Our customers run wafer handlers, packing benches and film lines where static charge spoils the work.
We need a pulsed ionizing static bar to mount above that work.

1. Volume is 5,000 a year. The factory cost aim is 180 euros each, bought electronics included.
2. It must cover work 350 mm wide and take it from 1,000 V to 100 V within 3 s at 300 mm, measured to ANSI/ESD STM3.1.
3. Our frames have two tapped M5 holes at each end, 23 mm apart, one above the other, in lugs that stop just below the lower hole. The pairs are 585 mm apart. Some sites use an overhead beam instead, with the same spacing and M5 pairs 14 mm apart front to back.
4. When level, with all fittings: at most 680 mm long, 50 mm deep and 90 mm high. Mass at most 1 kg.
5. It must tilt at least 40 degrees each way and stay where it is set. A hand may push it against the end of its tilt with 5 N m.
6. Clean dry air or nitrogen comes in an 8 mm tube at up to 0.5 MPa. Use at most 120 L/min at 0.2 MPa, adjustable at the bar.
7. Supply is 24 V DC, at most 0.5 A per bar. Power and RS-485 share RJ45 cables (IEC 60603-7), and each bar feeds the next.
8. The emitting points are wiped every two weeks. Worn ones must be changed by hand, without tools, with the bar in place. Their fixing must bear a twist of 1 N m.
9. Touching a live point must pass less than 0.5 mA.
10. Settings are made at the bar or by infrared remote. State and alarms must be readable at the bar.
11. Surroundings are 0 to 40 °C, indoors.
12. Our maker is an injection moulder with a small turning shop. It moulds parts up to 280 mm long and cannot wind or pot high-voltage parts.

---

## What the brief fixes

The frame sets the length. A 554 mm body, a 4 mm swivel plate at each end and slots 12.5 mm further out put the slot centres 554 + 2 × 16.5 = 587 mm apart. The slots are 11 mm long, so they take the frame's 585 mm.

The load cases are:

- **Air:** 0.5 MPa in everything upstream of the outlets.
- **Tilt stop:** 5 N m. On a stop 10 mm from the pivot that is 500 N, if one end takes it all.
- **Point fixing:** 1 N m by hand, plus the air's thrust.
- **High voltage:** I choose ±7 kV and keep 10 mm of air between the live distribution strip and the board tracks or module.

## Eight points on two equal rails

Six points at 60 mm pitch span 300 mm, which is too little for 350 mm work. Eight span 420 mm. Every point emits both polarities in turn. Separate positive and negative points would put like points 120 mm apart and leave stripes.

A one-piece rail for eight points is 480 mm long, and the maker stops at 280 mm. Two identical 240 mm modules with four points each come from one mould. The price is end caps with feet of different lengths, because the joined rail sits 6 mm off centre under centred points.

| Choice | Alternative | Why it loses |
|---|---|---|
| Plastic housing | Aluminium extrusion | About 370 mm² × 542 mm = 200 cm³, so some 0.3 kg more, which uses up the 1 kg limit; earthed metal would also lie 4.5 mm beside the live strip and 1 mm above it |
| Air duct 7 mm wide | Whole 30 mm inside width as duct | 219 × 30 mm × 0.5 MPa = 3.3 kN on each lid, against about 0.9 kN |
| Quarter-turn cartridges | Plain push fit | Air pushes each one out with 47 N at 0.5 MPa |
| Bought, potted high-voltage module | Own transformers | The maker cannot wind or pot |

## Keeping air in and high voltage apart

The section stacks upward: cups, air rail, live strip, partition, electronics. This keeps the body 34 mm wide.

Each manifold is an open trough closed by a welded lid. The duct widens to 14 mm only round the sockets, so its plan area is about 1,770 mm² and the lift is 1,770 × 0.5 = 890 N. The 2.5 mm wall gives about 1,200 mm² of weld, or 0.74 MPa on average. Bending raises the peak, which I estimate at 4 MPa.

A turned coupler joins the modules. O-rings seal the push-in joints and the jets, squeezed 17 to 20%. They are FKM because of the ozone.

Twelve 0.6 mm holes share the air: eight in the cartridges and four in jets between pairs. Each passes about 0.28 mm² × 200 m/s × 3 × 0.8 = 8 L/min at 0.2 MPa, so 96 L/min in all. In the 4 mm inlet bore the air moves at about 42 m/s. Its dynamic pressure is near 3 kPa, so the far outlets see almost the same supply.

The phosphor bronze strip lies on the lids with one sprung leaf for each point. Its top is 10.2 mm below the lowest board tracks and the module, with a 1.5 mm partition between. A cartridge being pushed home lifts its leaf by 0.5 mm above the strip, which for that moment leaves 9.7 mm. One panel spacer, which is not earthed, lies about 8 mm from it. Both fall short of my 10 mm: the tracks and module must move up, and that spacer and its screw must become plastic.

## Points that come out by hand

A tungsten needle is crimped in a steel shank, and the holder is moulded round that. The cartridge goes in with its two lugs along the bar, is pushed home and is turned a quarter. The lugs pass over 0.5 mm catches, and the air then seats them behind these, so it cannot turn out until it is pushed in over 0.5 mm.

At 1 N m each lug sees about 104 N at 4.8 mm radius. Over 3.5 × 2.2 mm that is 14 MPa in shear. The catches are weaker: turned back without a push, each takes the 104 N on about 2 × 0.5 mm, some 100 MPa, and is crushed. PC-ABS yields at some 55 MPa, so the bayonet must be redrawn before release to bear this twist. Catches 1.2 mm high would see 104 / (2 × 1.2) = 43 MPa, but they need about 1.4 mm of travel, twice the present 0.7 mm. The contact leaf has to be worked out anew for that, and the partition with it: the leaf would rise 1.2 mm above the strip, where there is 1 mm of room.

The needle point stands 3 mm inside its cup, between four ribs that keep a thumb off.

## Tilt that holds in plastic

An M5 screw at each end clamps the bracket to a swivel plate. Plastic creeps, so a disc spring keeps an estimated 700 N on the joint. With friction of 0.2 at 6 mm, one pivot holds 0.84 N m. The bar's weight cannot exceed 0.75 × 9.81 × 0.048 = 0.35 N m, even if all of it hung at the cups.

A lug in an arc slot stops the tilt just past 45 degrees. Its root is 28 mm², so 500 N gives 18 MPa. The swivel plate's top corner sweeps a 27 mm radius and clears a beam 30 mm above the pivot.

## Pieces, materials and processes at 5,000 a year

Moulded pieces round the high voltage are V0 grades.

| Pieces | Material | Process | What it asks of the shape |
|---|---|---|---|
| Housing | ABS V0 | Extrude, saw, mill | Even wall, open screw ports, round window corners |
| Manifolds, lids | PC-ABS V0 | Mould, weld | Open trough, draft, weld ridge |
| Caps, swivel plates, brackets | PC-ABS V0 | Mould | Draft, cored bosses, ribbed webs |
| Emitter holders | PBT-GF30 V0 | Mould round the shank, drill | Slides for grips and lugs |
| Air jets | PBT-GF30 V0 | Mould, cut thread, drill | No parting line across the seal |
| Coupler, end plug | Acetal | Turn | Grooves and lead-in chamfers |
| Inlet pipe | Brass, nickel-plated | Turn, mill hexagon | Round bar |
| Shanks | Stainless steel 304 | Turn | One chucking |
| Contact strip | Phosphor bronze, nickel-plated | Stamp | Round corners against stray corona |
| Ground electrode | Stainless steel 304 | Bend wire | One hairpin |
| Overlay | PET | Emboss, rout | Round corners |
| Display filter | PC | Steel-rule die | Round corners |
| Boards | FR4 | Etch, place, solder | No tracks within 10 mm of the strip |

Bought parts are the high-voltage module, needles, O-rings, throttle elbow, jacks, switches, display parts, screws, square nuts, washers, disc springs, board spacers and pin headers.

## Order of assembly

1. Crimp the needles, mould the holders round the shanks and fit the rings.
2. Weld the lids, join the modules, stake the strip, bond the electrode, add the inlet pipe and leak-test.
3. Join boards and module on the bench, slide the housing over them and drive the module and panel screws.
4. Slide the rail in from the right, pushing the high-voltage lead onto its tab on the way. Fit the end plug and caps.
5. Add filter, overlay, elbow, jets and cartridges, then swivel plates and brackets.

## Check against the brief

| Need | Verdict |
|---|---|
| 1. Cost | Not costed; parts, labour and tools have still to be priced against the 180 euros. One mould for both rail modules, one for both lids, and an extruded housing serve it |
| 2. Width; discharge time | Met, 420 mm between end points; time to be tested |
| 3. Frame and beam | Met: slots 23 mm apart in front, 14 mm on top, 587 mm between ends |
| 4. Size and mass | Met: 613 × 41 × 78 mm (80 mm high with the elbow turned down), about 0.75 kg, against 680 × 50 × 90 mm and 1 kg |
| 5. Tilt | Angle met, 45 degrees each way against 40, beside a frame lug only with the elbow down; hold and the 5 N m stop load to be tested |
| 6. Air | Flow met by calculation, 96 of 120 L/min, with a throttle at the inlet; 0.5 MPa to be tested on the weld |
| 7. Supply and link | Current met by estimate: 4 W / 24 V = 0.17 A, against 0.5 A; two RJ45 jacks, link to be tested |
| 8. Points | Wiped in place with a swab, through the 8 mm opening between the ribs; changed by hand with the air shut; a safe change with the air on is missed; 1 N m to be tested on the posts, missed on the catches if the point is turned back without a push |
| 9. Touch current | Limited in the module; to be tested |
| 10. Settings and state | Provided for by four keys and by windows for an infrared receiver, three digits and four lamps; function to be tested |
| 11. 0 to 40 °C | To be tested; the strip has slots for the rail's growth |
| 12. Maker | Moulding met, longest 254 mm of the 280 mm allowed; high-voltage module bought; extrusion, stamping, wire, film and boards need other suppliers |

I accept these weak spots, except where I name a change:

- At full pressure a cartridge needs over 47 N to push in, so the air should be shut first. If it is not, the freed cartridge is shot at whoever is changing it. Before release each socket must be made to hold a turned cartridge until the air has blown off, and be tested at 0.5 MPa. What has to be worked out is a second ledge for the lugs, low enough that the holder's O-ring has left its bore before they land on it. The model still lacks both this hold and the redrawn bayonet.
- The elbow must point down before the bar is tilted beside a frame lug.
- The earthed inlet pipe ends about 7 mm from the strip in a straight line, through the lid and a manifold wall. This needs a high-voltage test.
- The acetal coupler and plug are not flame-retardant. Both must be turned from a V0 plastic instead, such as PVDF.
- Reaching the electronics destroys the overlay.
- Rail, strip and electrode are replaced as one unit.

design.py (build123d, millimetres) builds the pieces and their assembly, and ends with product, the parts list, where each made piece names the folder of its shop programs. Its other words: bodies: what moves as one, the first standing still; joins: how the copies of a body hold; joints: a tree, each at 0 in the pose drawn; after: joints that move first; holds_by: the pair that keeps a setting, or hand, or load; flexible: thin and springy; stops: copies that meet at the end of a range; cables: drawn only; order: each copy with the way it comes from, and how far; show: about six seconds of the product at work; stands: false if it is held, hung or bolted down; mounted: what a wall, door or bench holds; set: formed after fitting; yearly: how many are made in a year; spec: the ratings, loads, sizes and flows of such a product; turn: leaves its place by turning; lead: screwed in along its way; aside: pushed off its place meanwhile; harnesses: wires and cables with their ends, holds and runs, cut to length. Part 1 of 2:

FILE: design.py
"""Pulsed ionizing bar, 600 mm class: eight emitters, four air jets, 24 V, +/-7 kV."""
from math import cos, degrees, radians, sin, tan

from build123d import *


WALL, DRAFT, PLAY = 2, 0.6, 0.2
SEAM = 0.5  # gap round the rail, for the scatter of saw, extruder and weld
CUT, ASIDE = Mode.SUBTRACT, Mode.PRIVATE
UP = (Align.CENTER, Align.CENTER, Align.MIN)

# Housing
BAR_L, CAP_T = 554, 6
HOUSING_L = BAR_L - 2 * CAP_T
WIDTH = 34
SIDE, INSIDE = WIDTH / 2, WIDTH / 2 - WALL
RAIL_Z, SEAM_Z, EAVE_Z, TOP_Z = 10, 22, 63, 68
RAIL_BEVEL, ROOF_BEVEL, CORNER_R = 6, 5, 4
GROOVE_Z, GROOVE_W, GROOVE_DEEP = 54.5, 4, 1
LEDGE_Y, DECK_Z, DECK_T, RIB_W, RIB_H = 11.3, 31, 1.5, 1.4, 1.8
FLOOR_Z, ROOF_Z = DECK_Z + DECK_T, TOP_Z - WALL
LOW_PORT, HIGH_PORT, PORT_D, PORT_BOSS = (12.6, 31.7), (11.7, 62.5), 2.3, 5.2
PORTS = [(s * y, z) for y, z in (LOW_PORT, HIGH_PORT) for s in (-1, 1)]
NOTCHES, NOTCH_W, NOTCH_R = {-1: 30, 1: 52}, 14, 4  # lengths at each end, where the leads pass the partition

# Front panel, as (x, z)
OVERLAY_AT, OVERLAY_SIZE, OVERLAY_T = (-123, 42.5), (254, 23, 3), 0.3  # film thickness
JACK_X, JACK_PITCH, JACK_Z, JACK_H = -220, 16.5, 40.8, 16.4
JACKS = [(JACK_X + s * JACK_PITCH / 2, JACK_Z) for s in (-1, 1)]
JACK_PEGS = [(s * 11.43 / 2, 0) for s in (-1, 1)]
JACK_WINDOW_AT, JACK_WINDOW = (JACK_X, JACK_Z), (32.5, 13, 1.6)
ROW_Z = 46.3
EYE_AT, EYE_D = (-177, ROW_Z), 8
DISPLAY_AT, DISPLAY_WINDOW = (-152.5, ROW_Z), (28, 11, 1.6)
LAMPS, LAMP_D = [(-133 + 10 * i, ROW_Z) for i in range(4)], 3.5
KEYS, KEY_W, KEY_R, KEY_H = [(-92.5 + 12 * i, ROW_Z) for i in range(4)], 9, 2.8, 0.3
KEYS_AT = ((KEYS[0][0] + KEYS[-1][0]) / 2, ROW_Z)
DIGIT_WINDOW, KEY_WINDOW = (28, 13.6, 1.6), (46, 12, 4)  # in the housing; the film flexes over the second
HOUSING_WINDOWS = [(JACK_WINDOW_AT, JACK_WINDOW), (DISPLAY_AT, DIGIT_WINDOW), (KEYS_AT, KEY_WINDOW)]
OVERLAY_WINDOWS = [(JACK_WINDOW_AT, JACK_WINDOW), (DISPLAY_AT, DISPLAY_WINDOW)]
PEEPHOLES = [(EYE_AT, EYE_D), *[(at, LAMP_D) for at in LAMPS]]
FILTER_AT, FILTER_SIZE, FILTER_T = (-141.3, ROW_Z), (83.6, 13.6, 3), 0.5  # behind the overlay
FILTER_SEAT = (FILTER_SIZE[0] + 2 * PLAY, FILTER_SIZE[1] + 2 * PLAY, FILTER_SIZE[2] + PLAY)
SWITCH_H, STEM_D, STEM_H, KEY_TRAVEL = 3.6, 3.5, 6, 0.25

# Boards and high-voltage module
BOARD_T, LONG_SPACER, SHORT_SPACER, SPACER_HOLE = 1.6, 14, 4, 3.2
SET_BACK = 3  # the boards slide in this far back; screws under the overlay then draw jacks, digits and keys into their windows
CONTROL_X, CONTROL_Z, CONTROL_Y = (-258, 14), (FLOOR_Z + 0.4, ROOF_Z - 0.4), LONG_SPACER + BOARD_T - INSIDE  # ends, edges, rear face
PANEL_X, PANEL_Z, PANEL_Y = (-194, -35), (35, 59.4), SHORT_SPACER + BOARD_T - INSIDE
CONTROL_SCREWS, PANEL_SCREWS = [(JACK_X + s * 21.5, ROW_Z) for s in (-1, 1)], [(-97.5, 38.5), (-47, ROW_Z)]
SCREW_HOLE, SINK_D = 2.4, 4.6
HEADERS, HEADER_PINS = [(PANEL_X[0] + 5, 49), (PANEL_X[1] - 5, 49)], 6
DRIVE_PLUG, EARTH_PLUG = (2.5, 44.5), (-247, 58)
HEADER_H = CONTROL_Y - BOARD_T - PANEL_Y
MODULE_X, MODULE_L, MODULE_W, MODULE_H, MODULE_PITCH, MODULE_HOLE = 45, 160, 26, 19, 130, 3.8
CLEAR_Z, SHELF_W = 40.2, 7  # tracks, ground pours and module lie above this, over 10 from the high-voltage bus
MODULE_AT = (MODULE_X + MODULE_L / 2, INSIDE - MODULE_W / 2, CLEAR_Z + MODULE_H / 2)
MODULE_SCREWS = [(MODULE_AT[0] + s * MODULE_PITCH / 2, MODULE_AT[2]) for s in (-1, 1)]

# Manifolds
PITCH, FIRST, RIM_Z = 60, 24, SEAM_Z - SEAM
MANIFOLD_L = 4 * PITCH
SOCKETS = [FIRST + PITCH * i for i in range(4)]
JET_SEATS = [x + PITCH / 2 for x in SOCKETS[::2]]
MANIFOLDS = [-3.5 * PITCH - FIRST + MANIFOLD_L * i for i in range(2)]
RAIL_ENDS = (MANIFOLDS[0], MANIFOLDS[1] + MANIFOLD_L)
EMITTERS = [m + x for m in MANIFOLDS for x in SOCKETS]
JETS = [m + x for m in MANIFOLDS for x in JET_SEATS]
AIR_Z, DUCT_W, CHAMBER_D, DUCT_WALL, DUCT_Z, LID_Z = 20, 7, 14, 2.5, 12.5, 26.5
BRACES, BRACE_T = [x + step for x in SOCKETS for step in (18, 30, 42)][:-2], 1.2  # ribs that back the duct's walls
TONGUE_H, LIP_W, LIP_H, RIDGE_W, RIDGE_H, MELT_T = 1, 1.2, 1.5, 1.3, 0.6, 0.2  # the ridge's melt covers the whole wall
HOOK_L, HOOK_T, BARB_L, BARB_H = 12, 1.5, 2.5, 0.7
END_BORE, END_DEEP, SPIGOT_D, AIR_BORE = 8.5, 8, 8.3, 4
GLAND_D, GLAND_W, GLAND_AT = 6.1, 2, 4.5  # groove for an O-ring 6 x 1.5
PIPE_THREAD, TAP_DRILL, TAP_DRILL_DEEP = (9.728, 0.907, 10.5), 8.6, 13  # Rp1/8 to ISO 7-1
PIPE_AF, PIPE_PROUD = 13, 4  # a spanner holds the hexagon outside the cap while the elbow is tightened
PIPE_D, PIPE_HEAD, PIPE_L = 15, 21, BAR_L / 2 + PIPE_PROUD + RAIL_ENDS[0]
SPIGOT_L, PLUG_D, PLUG_L = END_DEEP - SEAM, 11, 3
WIRE_D, WIRE_Y, SEAT_W = 1, 8.7, 1.1  # the ground electrode lies bare in two grooves of the rail's underside
WIRE_Z, WIRE_LEG = RAIL_Z + WIRE_D / 2, 2 * MANIFOLD_L - FIRST  # its ends lie about level with the last cup's far edge
JOG_AT, JOG_H, JOG_R = 1.5, 3, 2  # it steps up into the left cap

# Emitters and jets
CUP_D, CUP_H, PAD_Z, RIM_R = 25, 9.1, 9.8, 0.6
FACET_ANGLE, FACET_DEEP = 24, 1  # undercut finger grips, which lie along the bar when the cartridge is locked
GUARD_R, GUARD_T = 4, 1.2  # four ribs keep a thumb off the point
SOCKET_D, NECK_D, STALK_D, LUG_R, LUG_W, LUG_H = 12.2, 9.7, 7.6, 5.8, 3.5, 2.2
SHEATH_Z, NECK_Z, COLLAR_Z, LUG_Z, SHANK_Z, STALK_Z, SEAL_Z = 5, 10.9, 13.8, 16.6, 20, 24.6, 27
LIFT, CATCH_H = PAD_Z - CUP_H, 0.5  # pushed home, the lugs pass over their catches; the air then seats them behind these
ORIFICE_D, ORIFICE_Z = 0.6, 16  # meters 8 L/min at 0.2 MPa
SHANK_D, SHANK_L, SHANK_HEAD, SHANK_SEAL = 3, 9.3, 3.8, 5.4
WAIST_D, WAIST = 2.2, (2.5, 3.5)  # keys the shank in the moulding
BARREL_D, BARREL_L, BARREL_DEEP = 1.8, 3, 4  # crimped on the needle
NEEDLE_D, NEEDLE_L, POINT_L, POINT_R = 1, 18, 3, 0.04
NEEDLE_Z = SHANK_Z - BARREL_L + BARREL_DEEP - NEEDLE_L
JET_Z, JET_D, JET_AF, JET_RIM, JET_RIM_H = 0.7, 12, 10.6, 13, 2.5
JET_THREAD, JET_PITCH, JET_STUD, JET_RUN_OUT, JET_SEAL, JET_WEB = 6, 1, 12, 1.5, (9.8, 1.2), (7.5, 9)  # M6

# High-voltage bus
BUS_Z, BUS_W, BUS_T, BUS_R = LID_Z + WALL + 1, 11, 0.5, 2
BUS_L = 2 * (EMITTERS[-1] + 12)
LEAF_W, LEAF_ROOT, LEAF_L, LEAF_GAP, LEAF_CORNER = 5, 24, 26, 1, 0.4
LEAF_ANGLE, LEAF_FREE, LEAF_R = 0.5, 3, 1
LEAVES = [(x, (-1) ** i) for i, x in enumerate(EMITTERS)]  # and the side on which each has its root
PEG_D, PEG_SLOT = 2, 3.6
PEGS = [x + step * (PITCH / 2 + 8) for x in JET_SEATS for step in (-1, 0, 1)]
*BUS_SLOTS, BUS_HOLE = [m + x for m in MANIFOLDS for x in PEGS]  # one peg locates the strip; the rail grows under the rest
TAB_X, TAB_W, TAB_L, TAB_ANGLE = BUS_L / 2 + 1.5, 4.8, 9, 30  # a 4.8 x 0.5 tab to IEC 61210 for the high-voltage lead

# Caps, swivel plates and brackets: sketched as (y, z), and built outward along the bar
CAP_PLATE, CAP_R, BOSS_DEEP, SCREW_SEAT, NUT_SEAT = 2.3, 2.5, 5.5, 3, 3  # bosses and seats
LEFT_FOOT, RIGHT_FOOT = (HOUSING_L / 2 - abs(x) - SEAM for x in RAIL_ENDS)
PIVOT_Z, PIVOT_HOLE, TILT = 48, 5.3, 45
STOP_R, STOP_D, STOP_H, STOP_ARC = 10, 4.5, 3.6, 8
DOWELS = [(s * 4, PIVOT_Z + 13.5) for s in (-1, 1)]
NUT_W, NUT_H, NUT_BOSS, STAKE_D, STAKE_H = 12, 4, 3.3, 3.2, 1.5
STAKES = [(0, PIVOT_Z + s * (NUT_W / 2 + 0.5)) for s in (-1, 1)]
PIPE_HEX = PIPE_PROUD + CAP_T + BOSS_DEEP
SWIVEL_T, SWIVEL_W, SWIVEL_D, NOSE_H, NOSE_L = 4, 16, 20, 6, 4.5
WEB_T, WEB_R, REACH, BRACKET_Y, BRACKET_TOP = 4, 14, 20, (-18, 12), 78
FLANGE_T, FLANGE_Z, FLANGE_R = 3, (39, 71), 4
FLANGE_MID, TOP_MID = sum(FLANGE_Z) / 2, (sum(BRACKET_Y) + FLANGE_T) / 2
SLOT_L, SLOT_W, SLOT_OUT, SLOT_PITCH, TOP_PITCH = 11, 5.5, 12.5, 23, 14  # for M5 screws
SLOT_WASHER, WASHER_D, WASHER_T, DISC_T, DISC_H = 10, 15, 1.2, 0.7, 0.9  # the disc spring keeps 700 N on the pivot
RECESS, RECESS_OUT, RECESS_DEEP, POCKET_W = (14.5, 14), 10.5, 4.5, 5
POCKETS = [(-13.5, *z) for z in ((41, 49), (50.5, 52.5), (54, 66.5), (68, 71))] + [(-11.5, 73, 76), (-5, 70, 74), (1.5, 70, 74), (8, 73, 76)]

# Throttle elbow, outward from the inlet pipe
ELBOW_AT, ELBOW_D, ELBOW_L, ELBOW_TOP = 9.5, 13.5, 22, 18.5
KNOB_D, KNOB_AT, KNOB_L, THROTTLE = 9, 25, 5.5, 2


def drafted(sketch, plane, length, mode=Mode.ADD, angle=DRAFT):
    """Extrudes a sketch from a plane, narrowing by the mould's draft."""
    prisms = extrude(sketch.sketch, length, dir=(0, 0, 1), mode=ASIDE).solids()
    add([plane * p.draft(p.faces().filter_by(Plane.XY, reverse=True), Plane.XY, angle) for p in prisms], mode=mode)


def rising(z):
    return Plane.XY.offset(z)


def falling(z):
    return Plane((0, 0, z), (-1, 0, 0), (0, 0, -1))


def pins(places, d, root, tip, mode=Mode.ADD):
    """Drafted round bosses or cored holes, d across at the root."""
    length = abs(tip - root)
    with Locations(*[Location((x, y, root), (0 if tip > root else 180, 0, 0)) for x, y in places]):
        Cone(d / 2, d / 2 - length * tan(radians(DRAFT)), length, align=UP, mode=mode)


def rounds(places, d, low, high, mode=Mode.ADD):
    """Parallel round pegs or seats."""
    with Locations(*[(x, y, low) for x, y in places]):
        Cylinder(d / 2, high - low, align=UP, mode=mode)


def turned(profile):
    """A solid of revolution from (radius, z) points."""
    with BuildPart() as part:
        with BuildSketch(Plane.XZ):
            Polygon(*profile, align=None)
        revolve(axis=Axis.Z)
    return part.part


def section(inset=0, low=RAIL_Z, high=TOP_Z):
    """The outline that housing, rail and caps share."""
    half = [(SIDE - RAIL_BEVEL, RAIL_Z), (SIDE, RAIL_Z + RAIL_BEVEL), (SIDE, EAVE_Z), (SIDE - ROOF_BEVEL, TOP_Z)]
    with BuildSketch(mode=ASIDE) as s:
        Polygon(*half, *[(-y, z) for y, z in half[::-1]], align=None)
        if inset:
            offset(amount=-inset, kind=Kind.INTERSECTION)
        fillet(s.vertices(), CORNER_R - inset)
        with Locations((0, (low + high) / 2)):
            Rectangle(2 * WIDTH, high - low, mode=Mode.INTERSECT)
    return s


def grooves():
    """The side grooves, in which a middle hanger may grip."""
    root, top = SIDE - GROOVE_DEEP, GROOVE_Z + GROOVE_W
    with BuildSketch(mode=ASIDE) as s:
        Polygon((root, GROOVE_Z + 0.5), (SIDE + 1, GROOVE_Z - 0.5), (SIDE + 1, top), (root, top), align=None)
        mirror(about=Plane.YZ)
    return s.sketch


def housing_section():
    with BuildSketch(mode=ASIDE) as s:
        add(section(low=SEAM_Z).sketch)
        add(section(WALL, FLOOR_Z).sketch, mode=CUT)
        with Locations(*[(CONTROL_Y + SET_BACK + PLAY + RIB_W / 2, z) for z in (FLOOR_Z + RIB_H / 2, ROOF_Z - RIB_H / 2)]):
            Rectangle(RIB_W, RIB_H)  # they guide the control board in
        with Locations((INSIDE - SHELF_W / 2, CLEAR_Z - DECK_T / 2)):
            Rectangle(SHELF_W, DECK_T)  # the module's shelf
        for y, low, high in ((INSIDE, SEAM_Z, LID_Z - WALL), (LEDGE_Y, SEAM_Z, DECK_Z), (INSIDE, LID_Z, DECK_Z)):
            with Locations((0, (low + high) / 2)):  # the manifolds' bay and ledges
                Rectangle(2 * y, high - low, mode=CUT)
        for y, z in PORTS:
            reach = INSIDE - abs(y) + PORT_BOSS / 2
            with Locations((y / abs(y) * (INSIDE - reach / 2), z)):
                Rectangle(reach, PORT_BOSS)
            with Locations((y, z)):
                Circle(PORT_D / 2, mode=CUT)
            with Locations((y, z + (2 if z < PIVOT_Z else -2))):
                Rectangle(PORT_D / 2, 3, mode=CUT)
        add(section().sketch, mode=Mode.INTERSECT)
        add(grooves(), mode=CUT)
    return s.sketch


def windows(openings):
    with BuildSketch(mode=ASIDE) as s:
        for at, size in openings:
            with Locations(at):
                RectangleRounded(*size)
        for at, d in PEEPHOLES:
            with Locations(at):
                Circle(d / 2)
    return s.sketch


def make_housing():
    with BuildPart() as part:
        with BuildSketch(Plane.YZ.offset(-HOUSING_L / 2)):
            add(housing_section())
        extrude(amount=HOUSING_L)
        with BuildSketch(Plane.XZ.offset(SIDE)):
            add(windows(HOUSING_WINDOWS))
        extrude(amount=-WALL, mode=CUT)
        with BuildSketch(Plane.XZ.offset(SIDE)), Locations(FILTER_AT):
            RectangleRounded(*FILTER_SEAT)
        extrude(amount=-FILTER_T, mode=CUT)
        with BuildSketch(Plane.XZ.offset(-SIDE)), Locations(*MODULE_SCREWS):
            Circle(MODULE_HOLE / 2)
        extrude(amount=WALL, mode=CUT)
        with Locations(*[facing(-SIDE, at) for at in CONTROL_SCREWS + PANEL_SCREWS]):
            CounterSinkHole(SCREW_HOLE / 2, SINK_D / 2, WALL, 90)
        with BuildSketch(rising(DECK_Z)):
            for side, length in NOTCHES.items():
                with Locations((side * HOUSING_L / 2, 0)):
                    RectangleRounded(2 * length, NOTCH_W, NOTCH_R)
        extrude(amount=DECK_T + RIB_H, mode=CUT)
    return part.part


def duct(out=0):
    """The air duct's plan about its middle, grown by out: a narrow channel that widens only round the sockets."""
    with BuildSketch(mode=ASIDE) as s:
        RectangleRounded(MANIFOLD_L - 2 * (END_DEEP + DUCT_WALL - out), DUCT_W + 2 * out, 0.6)
        with Locations(*[(x - MANIFOLD_L / 2, 0) for x in SOCKETS]):
            Circle(CHAMBER_D / 2 + out)
    return s


def make_manifold(tapped=True):
    """A rail module with an open air duct, four bayonet sockets, two jet seats and a sealed bore at each end."""
    sockets, jets, middle = [(x, 0) for x in SOCKETS], [(x, 0) for x in JET_SEATS], MANIFOLD_L / 2
    with BuildPart() as part:
        with BuildSketch(Plane.YZ):
            add(section(high=RIM_Z).sketch)
            Polygon((-SIDE + 0.2, RAIL_Z), (SIDE - 0.2, RAIL_Z), (SIDE, RIM_Z), (-SIDE, RIM_Z), align=None, mode=Mode.INTERSECT)
        extrude(amount=MANIFOLD_L)
        pins(sockets, CUP_D, RAIL_Z + RAIL_BEVEL / 2, PAD_Z)
        with BuildPart(mode=CUT):  # the hollow, less its ribs
            with BuildSketch(Plane.YZ):
                add(section(WALL, DUCT_Z, RIM_Z).sketch)
                Polygon((-INSIDE + 0.2, RAIL_Z), (INSIDE - 0.2, RAIL_Z), (INSIDE, RIM_Z), (-INSIDE, RIM_Z), align=None, mode=Mode.INTERSECT)
            extrude(amount=MANIFOLD_L)
            with BuildSketch(mode=ASIDE) as braces, Locations(*[(x, 0) for x in BRACES]):
                Rectangle(BRACE_T, WIDTH)
            drafted(braces, rising(DUCT_Z), RIM_Z - DUCT_Z, CUT)
        with BuildPart():
            drafted(duct(DUCT_WALL + 0.15), Plane((middle, 0, DUCT_Z)), LID_Z - DUCT_Z)
            with Locations((middle, 0)):
                Box(MANIFOLD_L - 2 * END_DEEP, WIDTH, TOP_Z, align=UP, mode=Mode.INTERSECT)
        with BuildPart(mode=CUT):  # the duct, less the bosses that stand in it
            drafted(duct(), Plane((middle, 0, LID_Z), (1, 0, 0), (0, 0, -1)), LID_Z - DUCT_Z)
            pins(sockets, SOCKET_D + 2 * WALL, DUCT_Z, LUG_Z, CUT)
            pins(jets, 2 * JET_THREAD, DUCT_Z, RAIL_Z + JET_STUD, CUT)
        for end in (Plane((0, 0, AIR_Z), z_dir=(1, 0, 0)), Plane((MANIFOLD_L, 0, AIR_Z), z_dir=(-1, 0, 0))):
            with Locations(end):
                Cone(END_BORE / 2 + WALL - 0.1, END_BORE / 2 + WALL, END_DEEP, align=UP)
                Cylinder(END_BORE / 2, END_DEEP, align=UP, mode=CUT)
                Cone(END_BORE / 2 + 0.4, END_BORE / 2, 1, align=UP, mode=CUT)
                Cylinder(AIR_BORE / 2 + 0.5, END_DEEP + DUCT_WALL + 1, align=UP, mode=CUT)
        for side, height in ((-1, LUG_H), (1, CATCH_H)):  # each lug is locked between a post and a low catch
            with BuildSketch(mode=ASIDE) as stops:
                with PolarLocations(0, 2), Locations((side * (LUG_W / 2 + 3.05), LUG_W / 2 + 3.15)):
                    Rectangle(6, 6)
                Circle(CHAMBER_D / 2 + 1, mode=Mode.INTERSECT)
            for x in SOCKETS:
                drafted(stops, Plane((x, 0, LUG_Z)), height)
        pins(sockets, SOCKET_D, NECK_Z, LUG_Z - WALL, CUT)
        with Locations(*[(x, 0, PAD_Z) for x in SOCKETS]):
            Cone(SOCKET_D / 2 + 0.6, SOCKET_D / 2, NECK_Z - PAD_Z, align=UP, mode=CUT)
        with BuildSketch(mode=ASIDE) as keyhole:
            Circle(LUG_R + 0.15)
            Rectangle(2 * SOCKET_D, LUG_W + 0.3, mode=Mode.INTERSECT)
            Circle(STALK_D / 2 + 0.15)
        with BuildSketch(rising(LUG_Z - WALL)), Locations(*sockets):
            add(keyhole.sketch)
        extrude(amount=WALL + LUG_H, mode=CUT)
        if tapped:
            rounds(jets, JET_THREAD, RAIL_Z, RAIL_Z + JET_STUD, CUT)
        else:
            pins(jets, JET_THREAD - JET_PITCH - 0.1, RAIL_Z, RAIL_Z + JET_STUD, CUT)
        rounds(jets, JET_THREAD + 2 * PLAY, RAIL_Z, RAIL_Z + JET_RUN_OUT + JET_PITCH, CUT)
        rounds(jets, JET_SEAL[0], RAIL_Z, RAIL_Z + JET_SEAL[1], CUT)
        with BuildSketch(Plane.YZ), Locations(*[(s * WIRE_Y, WIRE_Z - 1) for s in (-1, 1)]):
            SlotCenterToCenter(2, SEAT_W, rotation=90)
        extrude(amount=MANIFOLD_L, mode=CUT)
        with GridLocations(0, 2 * WIRE_Y, 1, 2):
            Box(2 * (JOG_AT + JOG_H + JOG_R), SEAT_W + PLAY, DUCT_Z, align=UP, mode=CUT)
    return part.part


def make_lid(fitted=True):
    """Tongue and lip hold the duct's wall from both sides, and two hooks latch the next lid. As fitted, its weld ridge has melted and its pegs are staked."""
    sockets, pegs = [(x, 0) for x in SOCKETS], [(x, 0) for x in PEGS]
    under, mouth_z, edge = Plane((MANIFOLD_L / 2, 0, LID_Z), (1, 0, 0), (0, 0, -1)), STALK_Z - 0.6, INSIDE - PLAY
    arm, tip = edge - HOOK_T, HOOK_L + BARB_L
    with BuildPart() as part:
        with BuildSketch(mode=ASIDE) as hooks:
            Polygon((-1, arm), (HOOK_L, arm), (HOOK_L, arm - BARB_H), (HOOK_L + 0.5, arm - BARB_H), (tip, arm), (tip, edge), (-1, edge), align=None)
            mirror(about=Plane.XZ)
        with BuildSketch(mode=ASIDE) as notches:
            Polygon((0, arm - PLAY), (HOOK_L - PLAY, arm - PLAY), (HOOK_L - PLAY, arm - 1), (tip + SEAM, arm - 1), (tip + SEAM, SIDE), (0, SIDE), align=None)
            mirror(about=Plane.XZ)
        with BuildSketch(mode=ASIDE) as plate:
            with Locations((MANIFOLD_L / 2, 0)):
                Rectangle(MANIFOLD_L - 2 * SEAM, 2 * edge)
            add(notches.sketch, mode=CUT)
            with Locations((MANIFOLD_L, 0)):
                add(hooks.sketch)
        drafted(plate, rising(LID_Z), WALL)
        with BuildSketch(under):
            add(duct(-PLAY / 2).sketch)
        extrude(amount=TONGUE_H)
        with BuildSketch(under):
            add(duct(DUCT_WALL + PLAY / 2 + LIP_W).sketch)
            add(duct(DUCT_WALL + PLAY / 2).sketch, mode=CUT)
            Rectangle(MANIFOLD_L - 2 * (END_DEEP + 1), WIDTH, mode=Mode.INTERSECT)
        extrude(amount=LIP_H)
        if not fitted:
            with BuildSketch(under):
                add(duct(DUCT_WALL + PLAY / 2).sketch)
                add(duct(-PLAY / 2).sketch, mode=CUT)
            extrude(amount=-MELT_T, mode=CUT)
            with BuildPart():
                drafted(duct((DUCT_WALL + RIDGE_W) / 2), under.offset(-MELT_T), RIDGE_H, angle=35)
                drafted(duct((DUCT_WALL - RIDGE_W) / 2), under.offset(-MELT_T), RIDGE_H, CUT, angle=-35)
        pins(sockets, SHANK_SEAL + 4, LID_Z - TONGUE_H, mouth_z)
        rounds(sockets, SHANK_SEAL, mouth_z, SEAL_Z, CUT)
        with Locations(*[(x, 0, mouth_z) for x in SOCKETS]):
            Cone(SHANK_SEAL / 2 + 0.7, SHANK_SEAL / 2, 1.1, align=UP, mode=CUT)
        rounds(sockets, SHANK_HEAD + 2 * PLAY, SEAL_Z, LID_Z + WALL, CUT)
        pins(pegs, 2 * PEG_D, LID_Z + WALL, BUS_Z)
        rounds(pegs, PEG_D, BUS_Z, BUS_Z + BUS_T)
        head_d, head_h = (2 * PEG_D, 0.7) if fitted else (PEG_D, 2.8)
        rounds(pegs, head_d, BUS_Z + BUS_T, BUS_Z + BUS_T + head_h)
    return part.part


def spigot(z):
    """Profile of an end that seals in a manifold whose face lies at z."""
    r, g, at = SPIGOT_D / 2, GLAND_D / 2, z + GLAND_AT - GLAND_W / 2
    return [(r, at), (g, at), (g, at + GLAND_W), (r, at + GLAND_W), (r, z + SPIGOT_L - 0.8), (r - 0.4, z + SPIGOT_L)]


def make_inlet_pipe():
    """Its hexagon passes through the left cap, and the collar behind it takes the air's thrust."""
    thread_r, thread_l = PIPE_THREAD[0] / 2, PIPE_THREAD[2]
    cone = (TAP_DRILL - AIR_BORE) / 2 / tan(radians(70))
    with BuildPart() as part:
        add(turned([(thread_r, 0), (PIPE_D / 2, 0), (PIPE_D / 2, PIPE_HEAD), (SPIGOT_D / 2, PIPE_HEAD), *spigot(PIPE_L), (AIR_BORE / 2, PIPE_L + SPIGOT_L),
                    (AIR_BORE / 2, TAP_DRILL_DEEP + cone), (TAP_DRILL / 2, TAP_DRILL_DEEP), (TAP_DRILL / 2, thread_l), (thread_r, thread_l)]))
        with BuildSketch():
            Circle(PIPE_D)
            RegularPolygon(PIPE_AF / 2, 6, major_radius=False, mode=CUT)
        extrude(amount=PIPE_HEX, mode=CUT)
    return part.part


def make_coupler():
    half = [*spigot(0), (AIR_BORE / 2, SPIGOT_L)]
    return turned([(r, -z) for r, z in half[::-1]] + half)


def make_end_plug():
    return turned([(0, 0), (PLUG_D / 2, 0), (PLUG_D / 2, PLUG_L), (SPIGOT_D / 2, PLUG_L), *spigot(PLUG_L), (0, PLUG_L + SPIGOT_L)])


def make_bus():
    """Each leaf is bent down, and further before fitting, so that it presses on its shank."""
    with BuildPart(mode=ASIDE) as leaf:
        with BuildSketch(Plane.YZ.offset(LEAF_ROOT)):
            Rectangle(LEAF_W, BUS_T, align=(Align.CENTER, Align.MIN))
        revolve(axis=Axis((LEAF_ROOT, 0, -LEAF_R), (0, -1, 0)), revolution_arc=LEAF_ANGLE)
        extrude(leaf.faces().sort_by(Axis.X)[0], LEAF_L)
        fillet([e for e in leaf.edges() if e.center().X < 0 and e.length < 2 * BUS_T], LEAF_CORNER)
    with BuildSketch() as slot:
        with Locations((-LEAF_L / 2, 0)):
            Rectangle(LEAF_L + 2 * LEAF_GAP, LEAF_W + 2 * LEAF_GAP)
        Rectangle(LEAF_GAP, LEAF_W, align=(Align.MIN, Align.CENTER), mode=CUT)
        fillet([v for v in slot.vertices() if abs(v.X) > 0.1], LEAF_CORNER)
    with BuildPart(mode=ASIDE) as tab:
        with BuildSketch(Plane.YZ.offset(TAB_X)):
            Rectangle(TAB_W, BUS_T, align=(Align.CENTER, Align.MIN))
        revolve(axis=Axis((TAB_X, 0, BUS_T + LEAF_R), (0, -1, 0)), revolution_arc=TAB_ANGLE)
        extrude(tab.faces().sort_by(Axis.X)[-1], TAB_L)
        fillet(tab.faces().sort_by(Axis.X)[-1].edges().sort_by(SortBy.LENGTH)[:2], 1)
    leaves = [Location((x, 0, 0), (0, 0, 90 - 90 * side)) for x, side in LEAVES]
    with BuildPart() as part:
        with BuildSketch():
            RectangleRounded(BUS_L, BUS_W, BUS_R)
            Rectangle(TAB_X, TAB_W, align=(Align.MIN, Align.CENTER))
            with Locations(*leaves), Locations((LEAF_ROOT, 0)):
                add(slot.sketch, mode=CUT)
            with Locations(*[(x, 0) for x in BUS_SLOTS]):
                SlotOverall(PEG_SLOT, PEG_D + PLAY, mode=CUT)
            with Locations((BUS_HOLE, 0)):
                Circle((PEG_D + PLAY) / 2, mode=CUT)
        extrude(amount=BUS_T)
        with Locations(*leaves):
            add(leaf.part)
        add(tab.part)
    return part.part


def make_electrode():
    with BuildPart() as part:
        with BuildLine():
            for y in (WIRE_Y, -WIRE_Y):
                FilletPolyline((WIRE_LEG, y, 0), (JOG_AT + JOG_H, y, 0), (JOG_AT, y, JOG_H), (-JOG_R, y, JOG_H), radius=JOG_R)
            ThreePointArc((-JOG_R, WIRE_Y, JOG_H), (-JOG_R - WIRE_Y, 0, JOG_H), (-JOG_R, -WIRE_Y, JOG_H))
        with BuildSketch(Plane.YZ.offset(WIRE_LEG)), Locations((WIRE_Y, 0)):
            Circle(WIRE_D / 2)
        sweep()
    return part.part


def make_holder(drilled=True):
    """A quarter-turn cartridge, moulded round its shank: air enters by the side hole and leaves round the needle."""
    cup, collar, nose, floor, barrel_z = CUP_D / 2, SOCKET_D / 2 - 0.15, SHANK_SEAL / 2 - PLAY, CUP_H - WALL, SHANK_Z - BARREL_L
    with BuildPart() as part:
        for plane in (Plane.XZ, Plane.XZ.rotated((0, 0, 180))):
            with BuildSketch(plane) as lug, Locations((0, LUG_Z + LUG_H / 2)):
                Rectangle(LUG_W, LUG_H)
                chamfer(lug.vertices().group_by(Axis.Y)[0].sort_by(Axis.X)[-1], CATCH_H)  # leads onto the catch; the square edge locks
            extrude(amount=collar)
        rounds([(0, 0)], 2 * LUG_R, 0, STALK_Z, Mode.INTERSECT)
        rounds([(0, 0)], STALK_D - 1, 0, STALK_Z, CUT)
        add(turned([(cup - 1.7, 0), (cup, 0), (cup, CUP_H - 0.2), (collar, CUP_H), (collar, NECK_Z), (NECK_D / 2, NECK_Z),
                    (NECK_D / 2, NECK_Z + GLAND_W), (collar, NECK_Z + GLAND_W), (collar, COLLAR_Z), (STALK_D / 2, COLLAR_Z),
                    (STALK_D / 2, SHANK_Z - 1), (3, SHANK_Z), (3, STALK_Z - 1.5), (nose, STALK_Z - 1), (nose, STALK_Z), (0, STALK_Z),
                    (0, barrel_z), (1.05, barrel_z), (1.2, SHEATH_Z), (2.1, SHEATH_Z), (3, floor), (cup - 1.9, floor)]))
        fillet([e for e in part.edges().filter_by(GeomType.CIRCLE) if round(e.center().Z, 1) in (0, round(floor, 1))], RIM_R)
        add(Pos(0, 0, SHANK_Z) * turned([(0, -BARREL_L), *SHANK_PROFILE, (0, SHANK_L)]), mode=CUT)
        with BuildSketch(mode=ASIDE) as guards, PolarLocations((GUARD_R + cup - 1.2) / 2, 4):
            Rectangle(cup - 1.2 - GUARD_R, GUARD_T)
        drafted(guards, falling(floor), floor - 1)
        with BuildPart(mode=ASIDE) as facet:
            with BuildSketch(Plane.XZ):
                Polygon((cup + 0.1, 0), (cup + 0.1, CUP_H), (cup - FACET_DEEP, CUP_H), align=None)
            extrude(amount=cup / 2, both=True)
        for angle in (FACET_ANGLE, -FACET_ANGLE):
            with PolarLocations(0, 2, angle):
                add(facet.part, mode=CUT)
        if drilled:
            with Locations(Plane((0, 0, ORIFICE_Z), z_dir=(-1, 0, 0))):
                Cylinder(ORIFICE_D / 2, STALK_D, align=UP, mode=CUT)
    return part.part


SHANK_PROFILE = [(BARREL_D / 2, -BARREL_L), (BARREL_D / 2, 0), (SHANK_D / 2 - 0.2, 0), (SHANK_D / 2, 0.5),
                 (SHANK_D / 2, WAIST[0]), (WAIST_D / 2, WAIST[0]), (WAIST_D / 2, WAIST[1]), (SHANK_D / 2, WAIST[1]),
                 (SHANK_D / 2, SEAL_Z - SHANK_Z), (SHANK_HEAD / 2, SEAL_Z - SHANK_Z), (SHANK_HEAD / 2, SHANK_L - 1.3), (0.6, SHANK_L)]


def make_shank():
    """Crimp barrel, knurl and waist for the moulding, and a contact head that brings the small ring out with the cartridge."""
    floor = BARREL_DEEP - BARREL_L
    return turned([(0, floor), (NEEDLE_D / 2, floor), (NEEDLE_D / 2, -BARREL_L), *SHANK_PROFILE, (0, SHANK_L)])


def make_needle():
    return turned([(0, 0), (POINT_R, 0), (NEEDLE_D / 2, POINT_L), (NEEDLE_D / 2, NEEDLE_L), (0, NEEDLE_L)])


def make_jet(machined=True):
    rim_z, top = JET_Z + JET_RIM_H, RAIL_Z + JET_STUD
    with BuildPart() as part:
        pins([(0, 0)], JET_RIM, rim_z, JET_Z)
        fillet(part.edges().sort_by(Axis.Z)[0], 0.8)
        with BuildSketch(mode=ASIDE) as body:
            Circle(JET_D / 2)
            Rectangle(2 * JET_D, JET_AF, mode=Mode.INTERSECT)
        drafted(body, rising(rim_z), RAIL_Z - rim_z)
        if machined:
            rounds([(0, 0)], JET_THREAD, RAIL_Z, top)
            chamfer(part.edges().sort_by(Axis.Z)[-1], 0.5)
            rounds([(0, 0)], ORIFICE_D, JET_Z, top, CUT)
        else:
            pins([(0, 0)], JET_THREAD + 0.5, RAIL_Z, top)
        pins([(0, 0)], 7, JET_Z, JET_WEB[0], CUT)
        pins([(0, 0)], 2.2, top, JET_WEB[1], CUT)
    return part.part


def housing_room(foot):
    """What the housing takes up above a cap's foot."""
    rim, top = SEAM_Z - 0.3, 2 * TOP_Z
    with BuildPart() as part:
        with BuildSketch(Plane.YZ):
            Polygon((rim, 0), (rim - foot * tan(radians(DRAFT)), -foot), (top, -foot), (top, 0), align=None)
        extrude(amount=WIDTH, both=True)
    return part.part


def make_cap(foot, inlet, staked):
    """An end cap whose foot carries the rail's outline on to the manifold. Its lower boss keys the inlet pipe or backs the plug."""
    plate_z = CAP_T - CAP_PLATE
    deep = BOSS_DEEP if inlet else foot - PLUG_L
    with BuildPart() as part:
        drafted(section(), rising(-foot), foot + CAP_T)
        fillet(part.edges().group_by(Axis.Z)[-1], CAP_R)
        with BuildPart(mode=CUT):
            drafted(section(WALL), rising(-foot), foot + plate_z)
            pins(PORTS, 9, plate_z, 0, CUT)
        add(housing_room(foot), mode=CUT)
        with BuildSketch(mode=ASIDE) as pivot, Locations((0, PIVOT_Z)):
            RectangleRounded(NUT_W + 2 * (PLAY + WALL), NUT_W + 2 * (PLAY + WALL), WALL)
        drafted(pivot, falling(plate_z), plate_z + NUT_BOSS)
        with BuildSketch(mode=ASIDE) as seat, Locations((0, AIR_Z)):
            if inlet:
                RegularPolygon(PIPE_AF / 2 + PLAY, 6, major_radius=False)
            else:
                Circle(PLUG_D / 2 - 1.5)
        with BuildSketch(mode=ASIDE) as boss:
            offset(seat.sketch, WALL - PLAY)
            if not inlet:
                with Locations((0, RAIL_Z + 1.2)):  # a rib ties it to the foot
                    Rectangle(WALL, AIR_Z - RAIL_Z, align=(Align.CENTER, Align.MIN))
        drafted(boss, falling(plate_z), plate_z + deep)
        drafted(seat, rising(-deep), plate_z + deep, CUT)
        extrude(grooves(), CAP_T, dir=(0, 0, 1), mode=CUT)
        rounds(PORTS, 3.2, 0, SCREW_SEAT, CUT)
        pins(PORTS, 6, CAP_T, SCREW_SEAT, CUT)
        rounds(DOWELS, STOP_D + PLAY, plate_z, CAP_T, CUT)
        rounds([(0, PIVOT_Z)], PIVOT_HOLE, 0, CAP_T, CUT)
        with BuildSketch(mode=ASIDE) as nut, Locations((0, PIVOT_Z)):
            Rectangle(NUT_W + 2 * PLAY, NUT_W + 2 * PLAY)
        drafted(nut, rising(-NUT_BOSS), NUT_BOSS + NUT_SEAT, CUT)
        if staked:  # the boss's rim is pushed in over the nut at two places
            rounds(STAKES, STAKE_D, -NUT_BOSS, NUT_SEAT - NUT_H, CUT)
            rounds(STAKES, STAKE_D, NUT_SEAT - NUT_H - STAKE_H, NUT_SEAT - NUT_H)
        if inlet:
            extrude(rising(plate_z) * seat.sketch, CAP_PLATE, mode=CUT)
    return part.part


def make_left_cap(staked=True):
    return make_cap(LEFT_FOOT, inlet=True, staked=staked)


def make_right_cap(staked=True):
    return make_cap(RIGHT_FOOT, inlet=False, staked=staked)


def stop_arc(angle):
    return Edge.make_circle(STOP_R, Plane((0, PIVOT_Z)), 90 - angle, 90 + angle)


def make_swivel_plate():
    """Keyed to the cap by two dowels and its nose; the bracket is clamped against it, and its lug ends the tilt."""
    with BuildPart() as part:
        with BuildSketch(mode=ASIDE) as plate, Locations((0, PIVOT_Z)):
            Circle(SWIVEL_D / 2)
            Rectangle(SWIVEL_W, TOP_Z + NOSE_H - PIVOT_Z, align=(Align.CENTER, Align.MIN))
        drafted(plate, rising(0), SWIVEL_T)
        with BuildSketch(mode=ASIDE) as nose, Locations((0, TOP_Z + NOSE_H / 2)):
            Rectangle(SWIVEL_W, NOSE_H)
        drafted(nose, falling(0), NOSE_L)
        with BuildSketch(Plane.YZ):
            Polygon((TOP_Z + NOSE_H, 0), (TOP_Z + NOSE_H / 2, -NOSE_L), (TOP_Z + NOSE_H, -NOSE_L), align=None)
        extrude(amount=SWIVEL_W, both=True, mode=CUT)
        with BuildSketch(mode=ASIDE) as core, Locations((0, TOP_Z + NOSE_H / 2)):
            RectangleRounded(SWIVEL_W - 2 * WALL, 2, 0.6)
        drafted(core, falling(SWIVEL_T), SWIVEL_T, CUT)
        rounds(DOWELS, STOP_D, -CAP_PLATE, 0)
        with BuildSketch(mode=ASIDE) as lug:
            SlotArc(stop_arc(STOP_ARC), STOP_D)
        drafted(lug, rising(SWIVEL_T), STOP_H)
        pins([(0, PIVOT_Z + STOP_R)], 3.5, 0, SWIVEL_T - WALL, CUT)
        pins([(0, PIVOT_Z)], PIVOT_HOLE, SWIVEL_T, 0, CUT)
    return part.part


def flange_openings():
    """The stepped recess and the mounting slots of a bracket's two flanges."""
    with BuildPart() as part:
        for size, deep in ((RECESS, 1.2), ((RECESS[0] - 1, RECESS[1] - 2 * WALL), RECESS_DEEP)):
            with BuildSketch(mode=ASIDE) as recess:
                Rectangle(*size)
            drafted(recess, Plane((BRACKET_Y[0], FLANGE_MID, RECESS_OUT), (0, 0, 1), (1, 0, 0)), deep)
        for plane, pitch in ((Plane((BRACKET_Y[0], FLANGE_MID, SLOT_OUT), (0, 0, 1), (1, 0, 0)), SLOT_PITCH),
                             (Plane((TOP_MID, BRACKET_TOP, SLOT_OUT), (0, 0, 1), (0, -1, 0)), TOP_PITCH)):
            with BuildSketch(mode=ASIDE) as slots, GridLocations(0, pitch, 1, 2):
                SlotOverall(SLOT_L, SLOT_W)
            drafted(slots, plane, WEB_T)
    return part.part


def make_right_bracket():
    (front, back), (low, high) = BRACKET_Y, FLANGE_Z
    with BuildPart() as part:
        with BuildSketch(mode=ASIDE) as flanges:
            with Locations((front + FLANGE_T / 2, FLANGE_MID)):
                Rectangle(FLANGE_T, high - low)
            with Locations((TOP_MID, BRACKET_TOP - WEB_T / 2)):
                Rectangle(back - front - FLANGE_T, WEB_T)
        drafted(flanges, rising(0), REACH)
        lower, upper, *top = ShapeList(e for e in part.edges().group_by(Axis.Z)[-1] if e.length < WEB_T).sort_by(Axis.Y)
        fillet([lower, *top], FLANGE_R)
        fillet(part.edges().sort_by_distance(upper.center())[0], FLANGE_R / 2)
        with BuildSketch(mode=ASIDE) as web:
            Polygon((front, low), (0, low), (back, PIVOT_Z), (back, BRACKET_TOP), (front + FLANGE_T, BRACKET_TOP), (front, high), align=None)
            with Locations((0, PIVOT_Z)):
                Circle(WEB_R)
        drafted(web, rising(0), WEB_T)
        for root, along, length in (((front + FLANGE_T, FLANGE_MID), (0, -1), high - low),
                                    ((TOP_MID, BRACKET_TOP - WEB_T), (-1, 0), back - front - FLANGE_T)):
            with BuildSketch(Plane((*root, WEB_T), (-along[1], along[0]), along)):  # blend at each flange's root
                Rectangle(1.6, 1.6)
                with Locations((1, 1)):
                    Circle(1.1, mode=CUT)
            extrude(amount=length / 2 - 1, both=True)
        with BuildSketch(mode=ASIDE) as box, Locations((front + (RECESS_DEEP + WALL) / 2, FLANGE_MID)):
            Rectangle(RECESS_DEEP + WALL, SLOT_PITCH - SLOT_WASHER - 2 * PLAY)
        drafted(box, rising(0), REACH - 1)
        add(flange_openings(), mode=CUT)
        with BuildSketch(mode=ASIDE) as pockets:  # between the ribs of the inner face
            for y, a, b in POCKETS:
                with Locations((y, (a + b) / 2)):
                    RectangleRounded(POCKET_W, b - a, 0.5)
        drafted(pockets, rising(0), WEB_T - WALL, CUT)
        with BuildSketch(mode=ASIDE) as holes:
            SlotArc(stop_arc(STOP_ARC + TILT - 0.8), STOP_D + 2 * PLAY)
            with Locations((0, PIVOT_Z)):
                Circle(PIVOT_HOLE / 2)
        drafted(holes, rising(0), WEB_T + 0.1, CUT)
    return part.part


def make_left_bracket():
    return mirror(make_right_bracket(), Plane.YZ)


def key_pads(z):
    with BuildPart() as part:
        with BuildSketch(mode=ASIDE) as keys, Locations(*KEYS):
            RectangleRounded(KEY_W, KEY_W, KEY_R)
        drafted(keys, rising(z), KEY_H, angle=45)
    return part.part


def make_overlay():
    """One film with four embossed keys, behind which it has no adhesive."""
    with BuildPart() as part:
        with BuildSketch():
            with Locations(OVERLAY_AT):
                RectangleRounded(*OVERLAY_SIZE)
            add(windows(OVERLAY_WINDOWS), mode=CUT)
        extrude(amount=OVERLAY_T)
        add(key_pads(OVERLAY_T))
        add(key_pads(0), mode=CUT)
    return part.part


def make_filter():
    with BuildPart() as part:
        with BuildSketch():
            RectangleRounded(*FILTER_SIZE)
        extrude(amount=FILTER_T)
    return part.part


def make_board(ends, edges, screws, pegs=()):
    with BuildPart() as part:
        with BuildSketch():
            with Locations((sum(ends) / 2, sum(edges) / 2)):
                Rectangle(ends[1] - ends[0], edges[1] - edges[0])
            with Locations(*screws):
                Circle(SPACER_HOLE / 2, mode=CUT)
            with Locations(*HEADERS), GridLocations(0, 2.54, 1, HEADER_PINS):
                Circle(0.5, mode=CUT)
            for place in pegs:
                with Locations(place), Locations(*JACK_PEGS):
                    Circle(3.45 / 2, mode=CUT)
        extrude(amount=BOARD_T)
    return part.part


def make_control_board():
    return make_board(CONTROL_X, CONTROL_Z, CONTROL_SCREWS, JACKS)


def make_panel_board():
    return make_board(PANEL_X, PANEL_Z, PANEL_SCREWS)


# Bought parts

def make_jack():
    """Top-entry RJ45 socket to IEC 60603-7, latch down, whose nose stands in the panel."""
    with BuildPart() as part:
        with Locations((0, 1.8)):
            Box(16, 16.5, 6, align=UP)
        with BuildSketch():
            RectangleRounded(15.2, 12.2, 1.2)
        extrude(amount=JACK_H)
        rounds(JACK_PEGS, 3.2, -3, 0)
        with BuildSketch(rising(JACK_H)), Locations((0, 5.4)):
            for size in ((11.9, 7.6), (6.3, 9.2), (4.1, 10.9)):
                Rectangle(*size, align=(Align.CENTER, Align.MAX))
        extrude(amount=-13.5, mode=CUT)
        with Locations((0, 5, 7)), GridLocations(1.02, 0, 8, 1):
            Box(0.45, 0.8, 9)
    return part.part


def make_spacer(length):
    collar = SPACER_HOLE / 2 - 0.1
    return turned([(1, -1.4), (collar, -1.4), (collar, 0), (2.2, 0), (2.2, length), (1, length)])


def make_header():
    with BuildPart() as part:
        Box(2.5, 2.54 * HEADER_PINS, HEADER_H, align=UP)
        with Locations((0, 0, HEADER_H / 2)), GridLocations(0, 2.54, 1, HEADER_PINS):
            Box(0.64, 0.64, HEADER_H + 6)
    return part.part


def make_switch():
    with BuildPart() as part:
        Box(6, 6, SWITCH_H, align=UP)
        rounds([(0, 0)], STEM_D + 0.1, 1.5 - KEY_TRAVEL, SWITCH_H, CUT)
    return part.part


def make_switch_stem():
    with BuildPart() as part:
        rounds([(0, 0)], STEM_D, 1.5, STEM_H)
    return part.part


def make_module():
    with BuildPart() as part:
        Box(MODULE_L, MODULE_W, MODULE_H)
        fillet(part.edges().filter_by(Axis.X), 1)
        with BuildSketch(Plane.XZ.offset(-MODULE_W / 2)), GridLocations(MODULE_PITCH, 0, 2, 1):
            Circle(1.5)
        extrude(amount=6, mode=CUT)
    return part.part


def make_elbow():
    """Throttle elbow: R1/8 stud, push-in port for an 8 mm tube."""
    stud, r = PIPE_THREAD[0] / 2, ELBOW_D / 2
    with BuildPart() as part:
        add(turned([(0, -6), (stud, -6), (stud, 3.5), (r, 3.5), (r, ELBOW_TOP - 3), (r - 1, ELBOW_TOP - 2), (5, ELBOW_TOP - 2), (5, ELBOW_TOP), (0, ELBOW_TOP)]))
        for z, flats, height in ((0.5, 12, 3), (ELBOW_TOP, 9, 2.5)):  # spanner hexagon, lock nut
            with BuildSketch(rising(z)):
                RegularPolygon(flats / 2, 6, major_radius=False)
            extrude(amount=height)
        port = Plane((0, 0, ELBOW_AT), z_dir=(1, 0, 0))
        add(port * turned([(0, 0), (r - 1, 0), (r - 1, 8), (r, 9), (r, ELBOW_L - 4), (r - 0.6, ELBOW_L - 4), (r - 0.6, ELBOW_L - 2.7),
                           (5, ELBOW_L - 2.7), (5, ELBOW_L - 1.5), (r, ELBOW_L - 1.5), (r, ELBOW_L - 0.4), (r - 0.4, ELBOW_L), (0, ELBOW_L)]))
        add(port * turned([(0, 0), (2, 0), (2, 8), (4, 8), (4, ELBOW_L - 0.5), (4.5, ELBOW_L), (0, ELBOW_L)]), mode=CUT)
        seat = ELBOW_AT - 3
        add(turned([(0, -6), (2.5, -6), (2.5, seat - 3), (1.6, seat - 3), (1.6, seat), (3.5, seat), (3.5, seat + 6), (2, seat + 6),
                    (2, KNOB_AT), (0, KNOB_AT)]), mode=CUT)
    return part.part


def make_throttle_screw():
    tip = ELBOW_AT - 3 + THROTTLE - 0.6
    with BuildPart() as part:
        add(turned([(0, tip), (1, tip), (2, tip + 1), (2, KNOB_AT), (KNOB_D / 2 - 0.5, KNOB_AT), (KNOB_D / 2, KNOB_AT + 0.5),
                    (KNOB_D / 2, KNOB_AT + KNOB_L - 0.5), (KNOB_D / 2 - 0.5, KNOB_AT + KNOB_L), (0, KNOB_AT + KNOB_L)]))
        with BuildSketch(rising(KNOB_AT)), PolarLocations(KNOB_D / 2, 24):  # straight knurl
            Rectangle(0.5, 0.5, rotation=45)
        extrude(amount=KNOB_L, mode=CUT)
    return part.part


def make_pan_screw(d, length, head, point=0.4):
    with BuildPart() as part:
        add(turned([(0, -length), (d / 2 - point / 2, -length), (d / 2, point - length), (d / 2, 0), (head / 2, 0), (head / 2, 1.3), (1.7, 2.4), (0, 2.4)]))
        with Locations((0, 0, 2.4)):
            Box(2.8, 0.7, 2.4, mode=CUT)
            Box(0.7, 2.8, 2.4, mode=CUT)
    return part.part


def make_panel_screw():
    with BuildPart() as part:
        add(turned([(0, -8), (0.8, -8), (1, -7.8), (1, -1.24), (2.24, 0), (0, 0)]))
        with BuildSketch():
            RegularPolygon(0.65, 6, major_radius=False)
        extrude(amount=-0.9, mode=CUT)
    return part.part


def make_pivot_screw():
    with BuildPart() as part:
        add(turned([(0, -20), (1.9, -20), (2.5, -19.4), (2.5, 0), (4.25, 0), (4.25, 4.5), (3.85, 5), (0, 5)]))
        with BuildSketch(rising(5)):
            RegularPolygon(2, 6, major_radius=False)
        extrude(amount=-2.75, mode=CUT)
    return part.part


def make_nut():
    with BuildPart() as part:
        Box(NUT_W, NUT_W, NUT_H, align=UP)
        rounds([(0, 0)], 5, 0, NUT_H, CUT)
    return part.part

def make_washer():
    return turned([(2.65, 0), (WASHER_D / 2, 0), (WASHER_D / 2, WASHER_T), (2.65, WASHER_T)])


def make_disc_spring():
    """As fitted; it is 1.25 high when free."""
    rim = WASHER_D / 2
    return turned([(2.6, DISC_H - DISC_T), (rim - 0.8, 0), (rim, 0), (rim, DISC_T), (3.4, DISC_H), (2.6, DISC_H)])


def make_o_ring(bore, cord):
    return Torus((bore + cord) / 2, cord / 2)


def facing(y, at=(0, 0)):
    """A place on a plane that faces the front."""
    return Location((at[0], y, at[1]), (90, 0, 0))


if __name__ == "__main__":
    right = Plane.YZ.offset(HOUSING_L / 2).location
    left = Rot(0, 0, 180) * right
    ends, inward = (left, right), Rot(0, 180, 0)
    web = CAP_T + SWIVEL_T + WEB_T
    control_face, panel_face = CONTROL_Y - BOARD_T, PANEL_Y - BOARD_T
    inlet = left * Pos(0, AIR_Z, CAP_T + PIPE_PROUD)
    glands = [RAIL_ENDS[0] + GLAND_AT, MANIFOLDS[1] - GLAND_AT, MANIFOLDS[1] + GLAND_AT, RAIL_ENDS[1] - GLAND_AT]
    manifold, lid, holder, shank, needle, jet = make_manifold(), make_lid(), make_holder(), make_shank(), make_needle(), make_jet()
    swivel, cap_screw = make_swivel_plate(), make_pan_screw(2.9, 13, 5.5, 2.3)
    assembly = Compound(children=[
        Location() * make_housing(),  # Housing-1
        *[Pos(x) * manifold for x in MANIFOLDS],  # Manifold
        *[Pos(x) * lid for x in MANIFOLDS],  # Manifold lid
        Location((MANIFOLDS[1], 0, AIR_Z), (0, 90, 0)) * make_coupler(),  # Coupler-1
        inlet * inward * make_inlet_pipe(),  # Inlet pipe-1
        Location((RAIL_ENDS[1] + PLUG_L, 0, AIR_Z), (0, -90, 0)) * make_end_plug(),  # End plug-1
        *[Location((x, 0, AIR_Z), (0, 90, 0)) * make_o_ring(6, 1.5) for x in glands],  # Duct O-ring
        Pos(0, 0, BUS_Z) * make_bus(),  # Contact strip-1
        Pos(RAIL_ENDS[0], 0, WIRE_Z) * make_electrode(),  # Ground electrode-1
        *[Pos(x) * holder for x in EMITTERS],  # Emitter holder
        *[Pos(x, 0, SHANK_Z) * shank for x in EMITTERS],  # Shank
        *[Pos(x, 0, NEEDLE_Z) * needle for x in EMITTERS],  # Needle
        *[Pos(x, 0, NECK_Z + GLAND_W / 2) * make_o_ring(9.5, 1.5) for x in EMITTERS],  # Holder O-ring
        *[Pos(x, 0, STALK_Z + 1.5) * make_o_ring(SHANK_D, 1.5) for x in EMITTERS],  # Shank O-ring
        *[Pos(x) * jet for x in JETS],  # Air jet
        *[Pos(x, 0, RAIL_Z + JET_SEAL[1] / 2) * make_o_ring(JET_THREAD, 1.5) for x in JETS],  # Jet O-ring
        left * make_left_cap(),  # Left cap-1
        right * make_right_cap(),  # Right cap-1
        *[end * Pos(y, z, SCREW_SEAT) * cap_screw for end in ends for y, z in PORTS],  # Cap screw
        *[end * Pos(0, PIVOT_Z, NUT_SEAT) * inward * make_nut() for end in ends],  # Pivot nut
        *[end * Pos(0, 0, CAP_T) * swivel for end in ends],  # Swivel plate
        left * Pos(0, 0, CAP_T + SWIVEL_T) * make_left_bracket(),  # Left bracket-1
        right * Pos(0, 0, CAP_T + SWIVEL_T) * make_right_bracket(),  # Right bracket-1
        *[end * Pos(0, PIVOT_Z, web) * make_washer() for end in ends],  # Washer
        *[end * Pos(0, PIVOT_Z, web + WASHER_T) * make_disc_spring() for end in ends],  # Disc spring
        *[end * Pos(0, PIVOT_Z, web + WASHER_T + DISC_H) * make_pivot_screw() for end in ends],  # Pivot screw
        inlet * make_elbow(),  # Air elbow-1
        inlet * make_throttle_screw(),  # Throttle screw-1
        facing(CONTROL_Y) * make_control_board(),  # Control board-1
        facing(PANEL_Y) * make_panel_board(),  # Panel board-1
        *[facing(control_face, at) * make_jack() for at in JACKS],  # Link jack
        *[facing(control_face, at) * make_header() for at in HEADERS],  # Board header
        *[facing(panel_face, at) * make_switch() for at in KEYS],  # Switch
        *[facing(panel_face, at) * make_switch_stem() for at in KEYS],  # Switch stem
        *[facing(control_face, at) * make_spacer(LONG_SPACER) for at in CONTROL_SCREWS],  # Long spacer
        *[facing(panel_face, at) * make_spacer(SHORT_SPACER) for at in PANEL_SCREWS],  # Short spacer
        *[facing(SINK_D / 2 - 2.24 - SIDE, at) * make_panel_screw() for at in CONTROL_SCREWS + PANEL_SCREWS],  # Panel screw
        facing(FILTER_T - SIDE, FILTER_AT) * make_filter(),  # Display filter-1
        facing(-SIDE) * make_overlay(),  # Overlay-1
        Pos(MODULE_AT) * make_module(),  # HV module-1
        *[Location((x, SIDE, z), (-90, 0, 0)) * make_pan_screw(3, 6, 5.6) for x, z in MODULE_SCREWS],  # Module screw
    ])


def copies(piece, count):
    return [f"{piece}-{i + 1}" for i in range(count)]


def put(names, way, travel):
    return {"put": [names] if isinstance(names, str) else names, "from": way, "travel": travel}
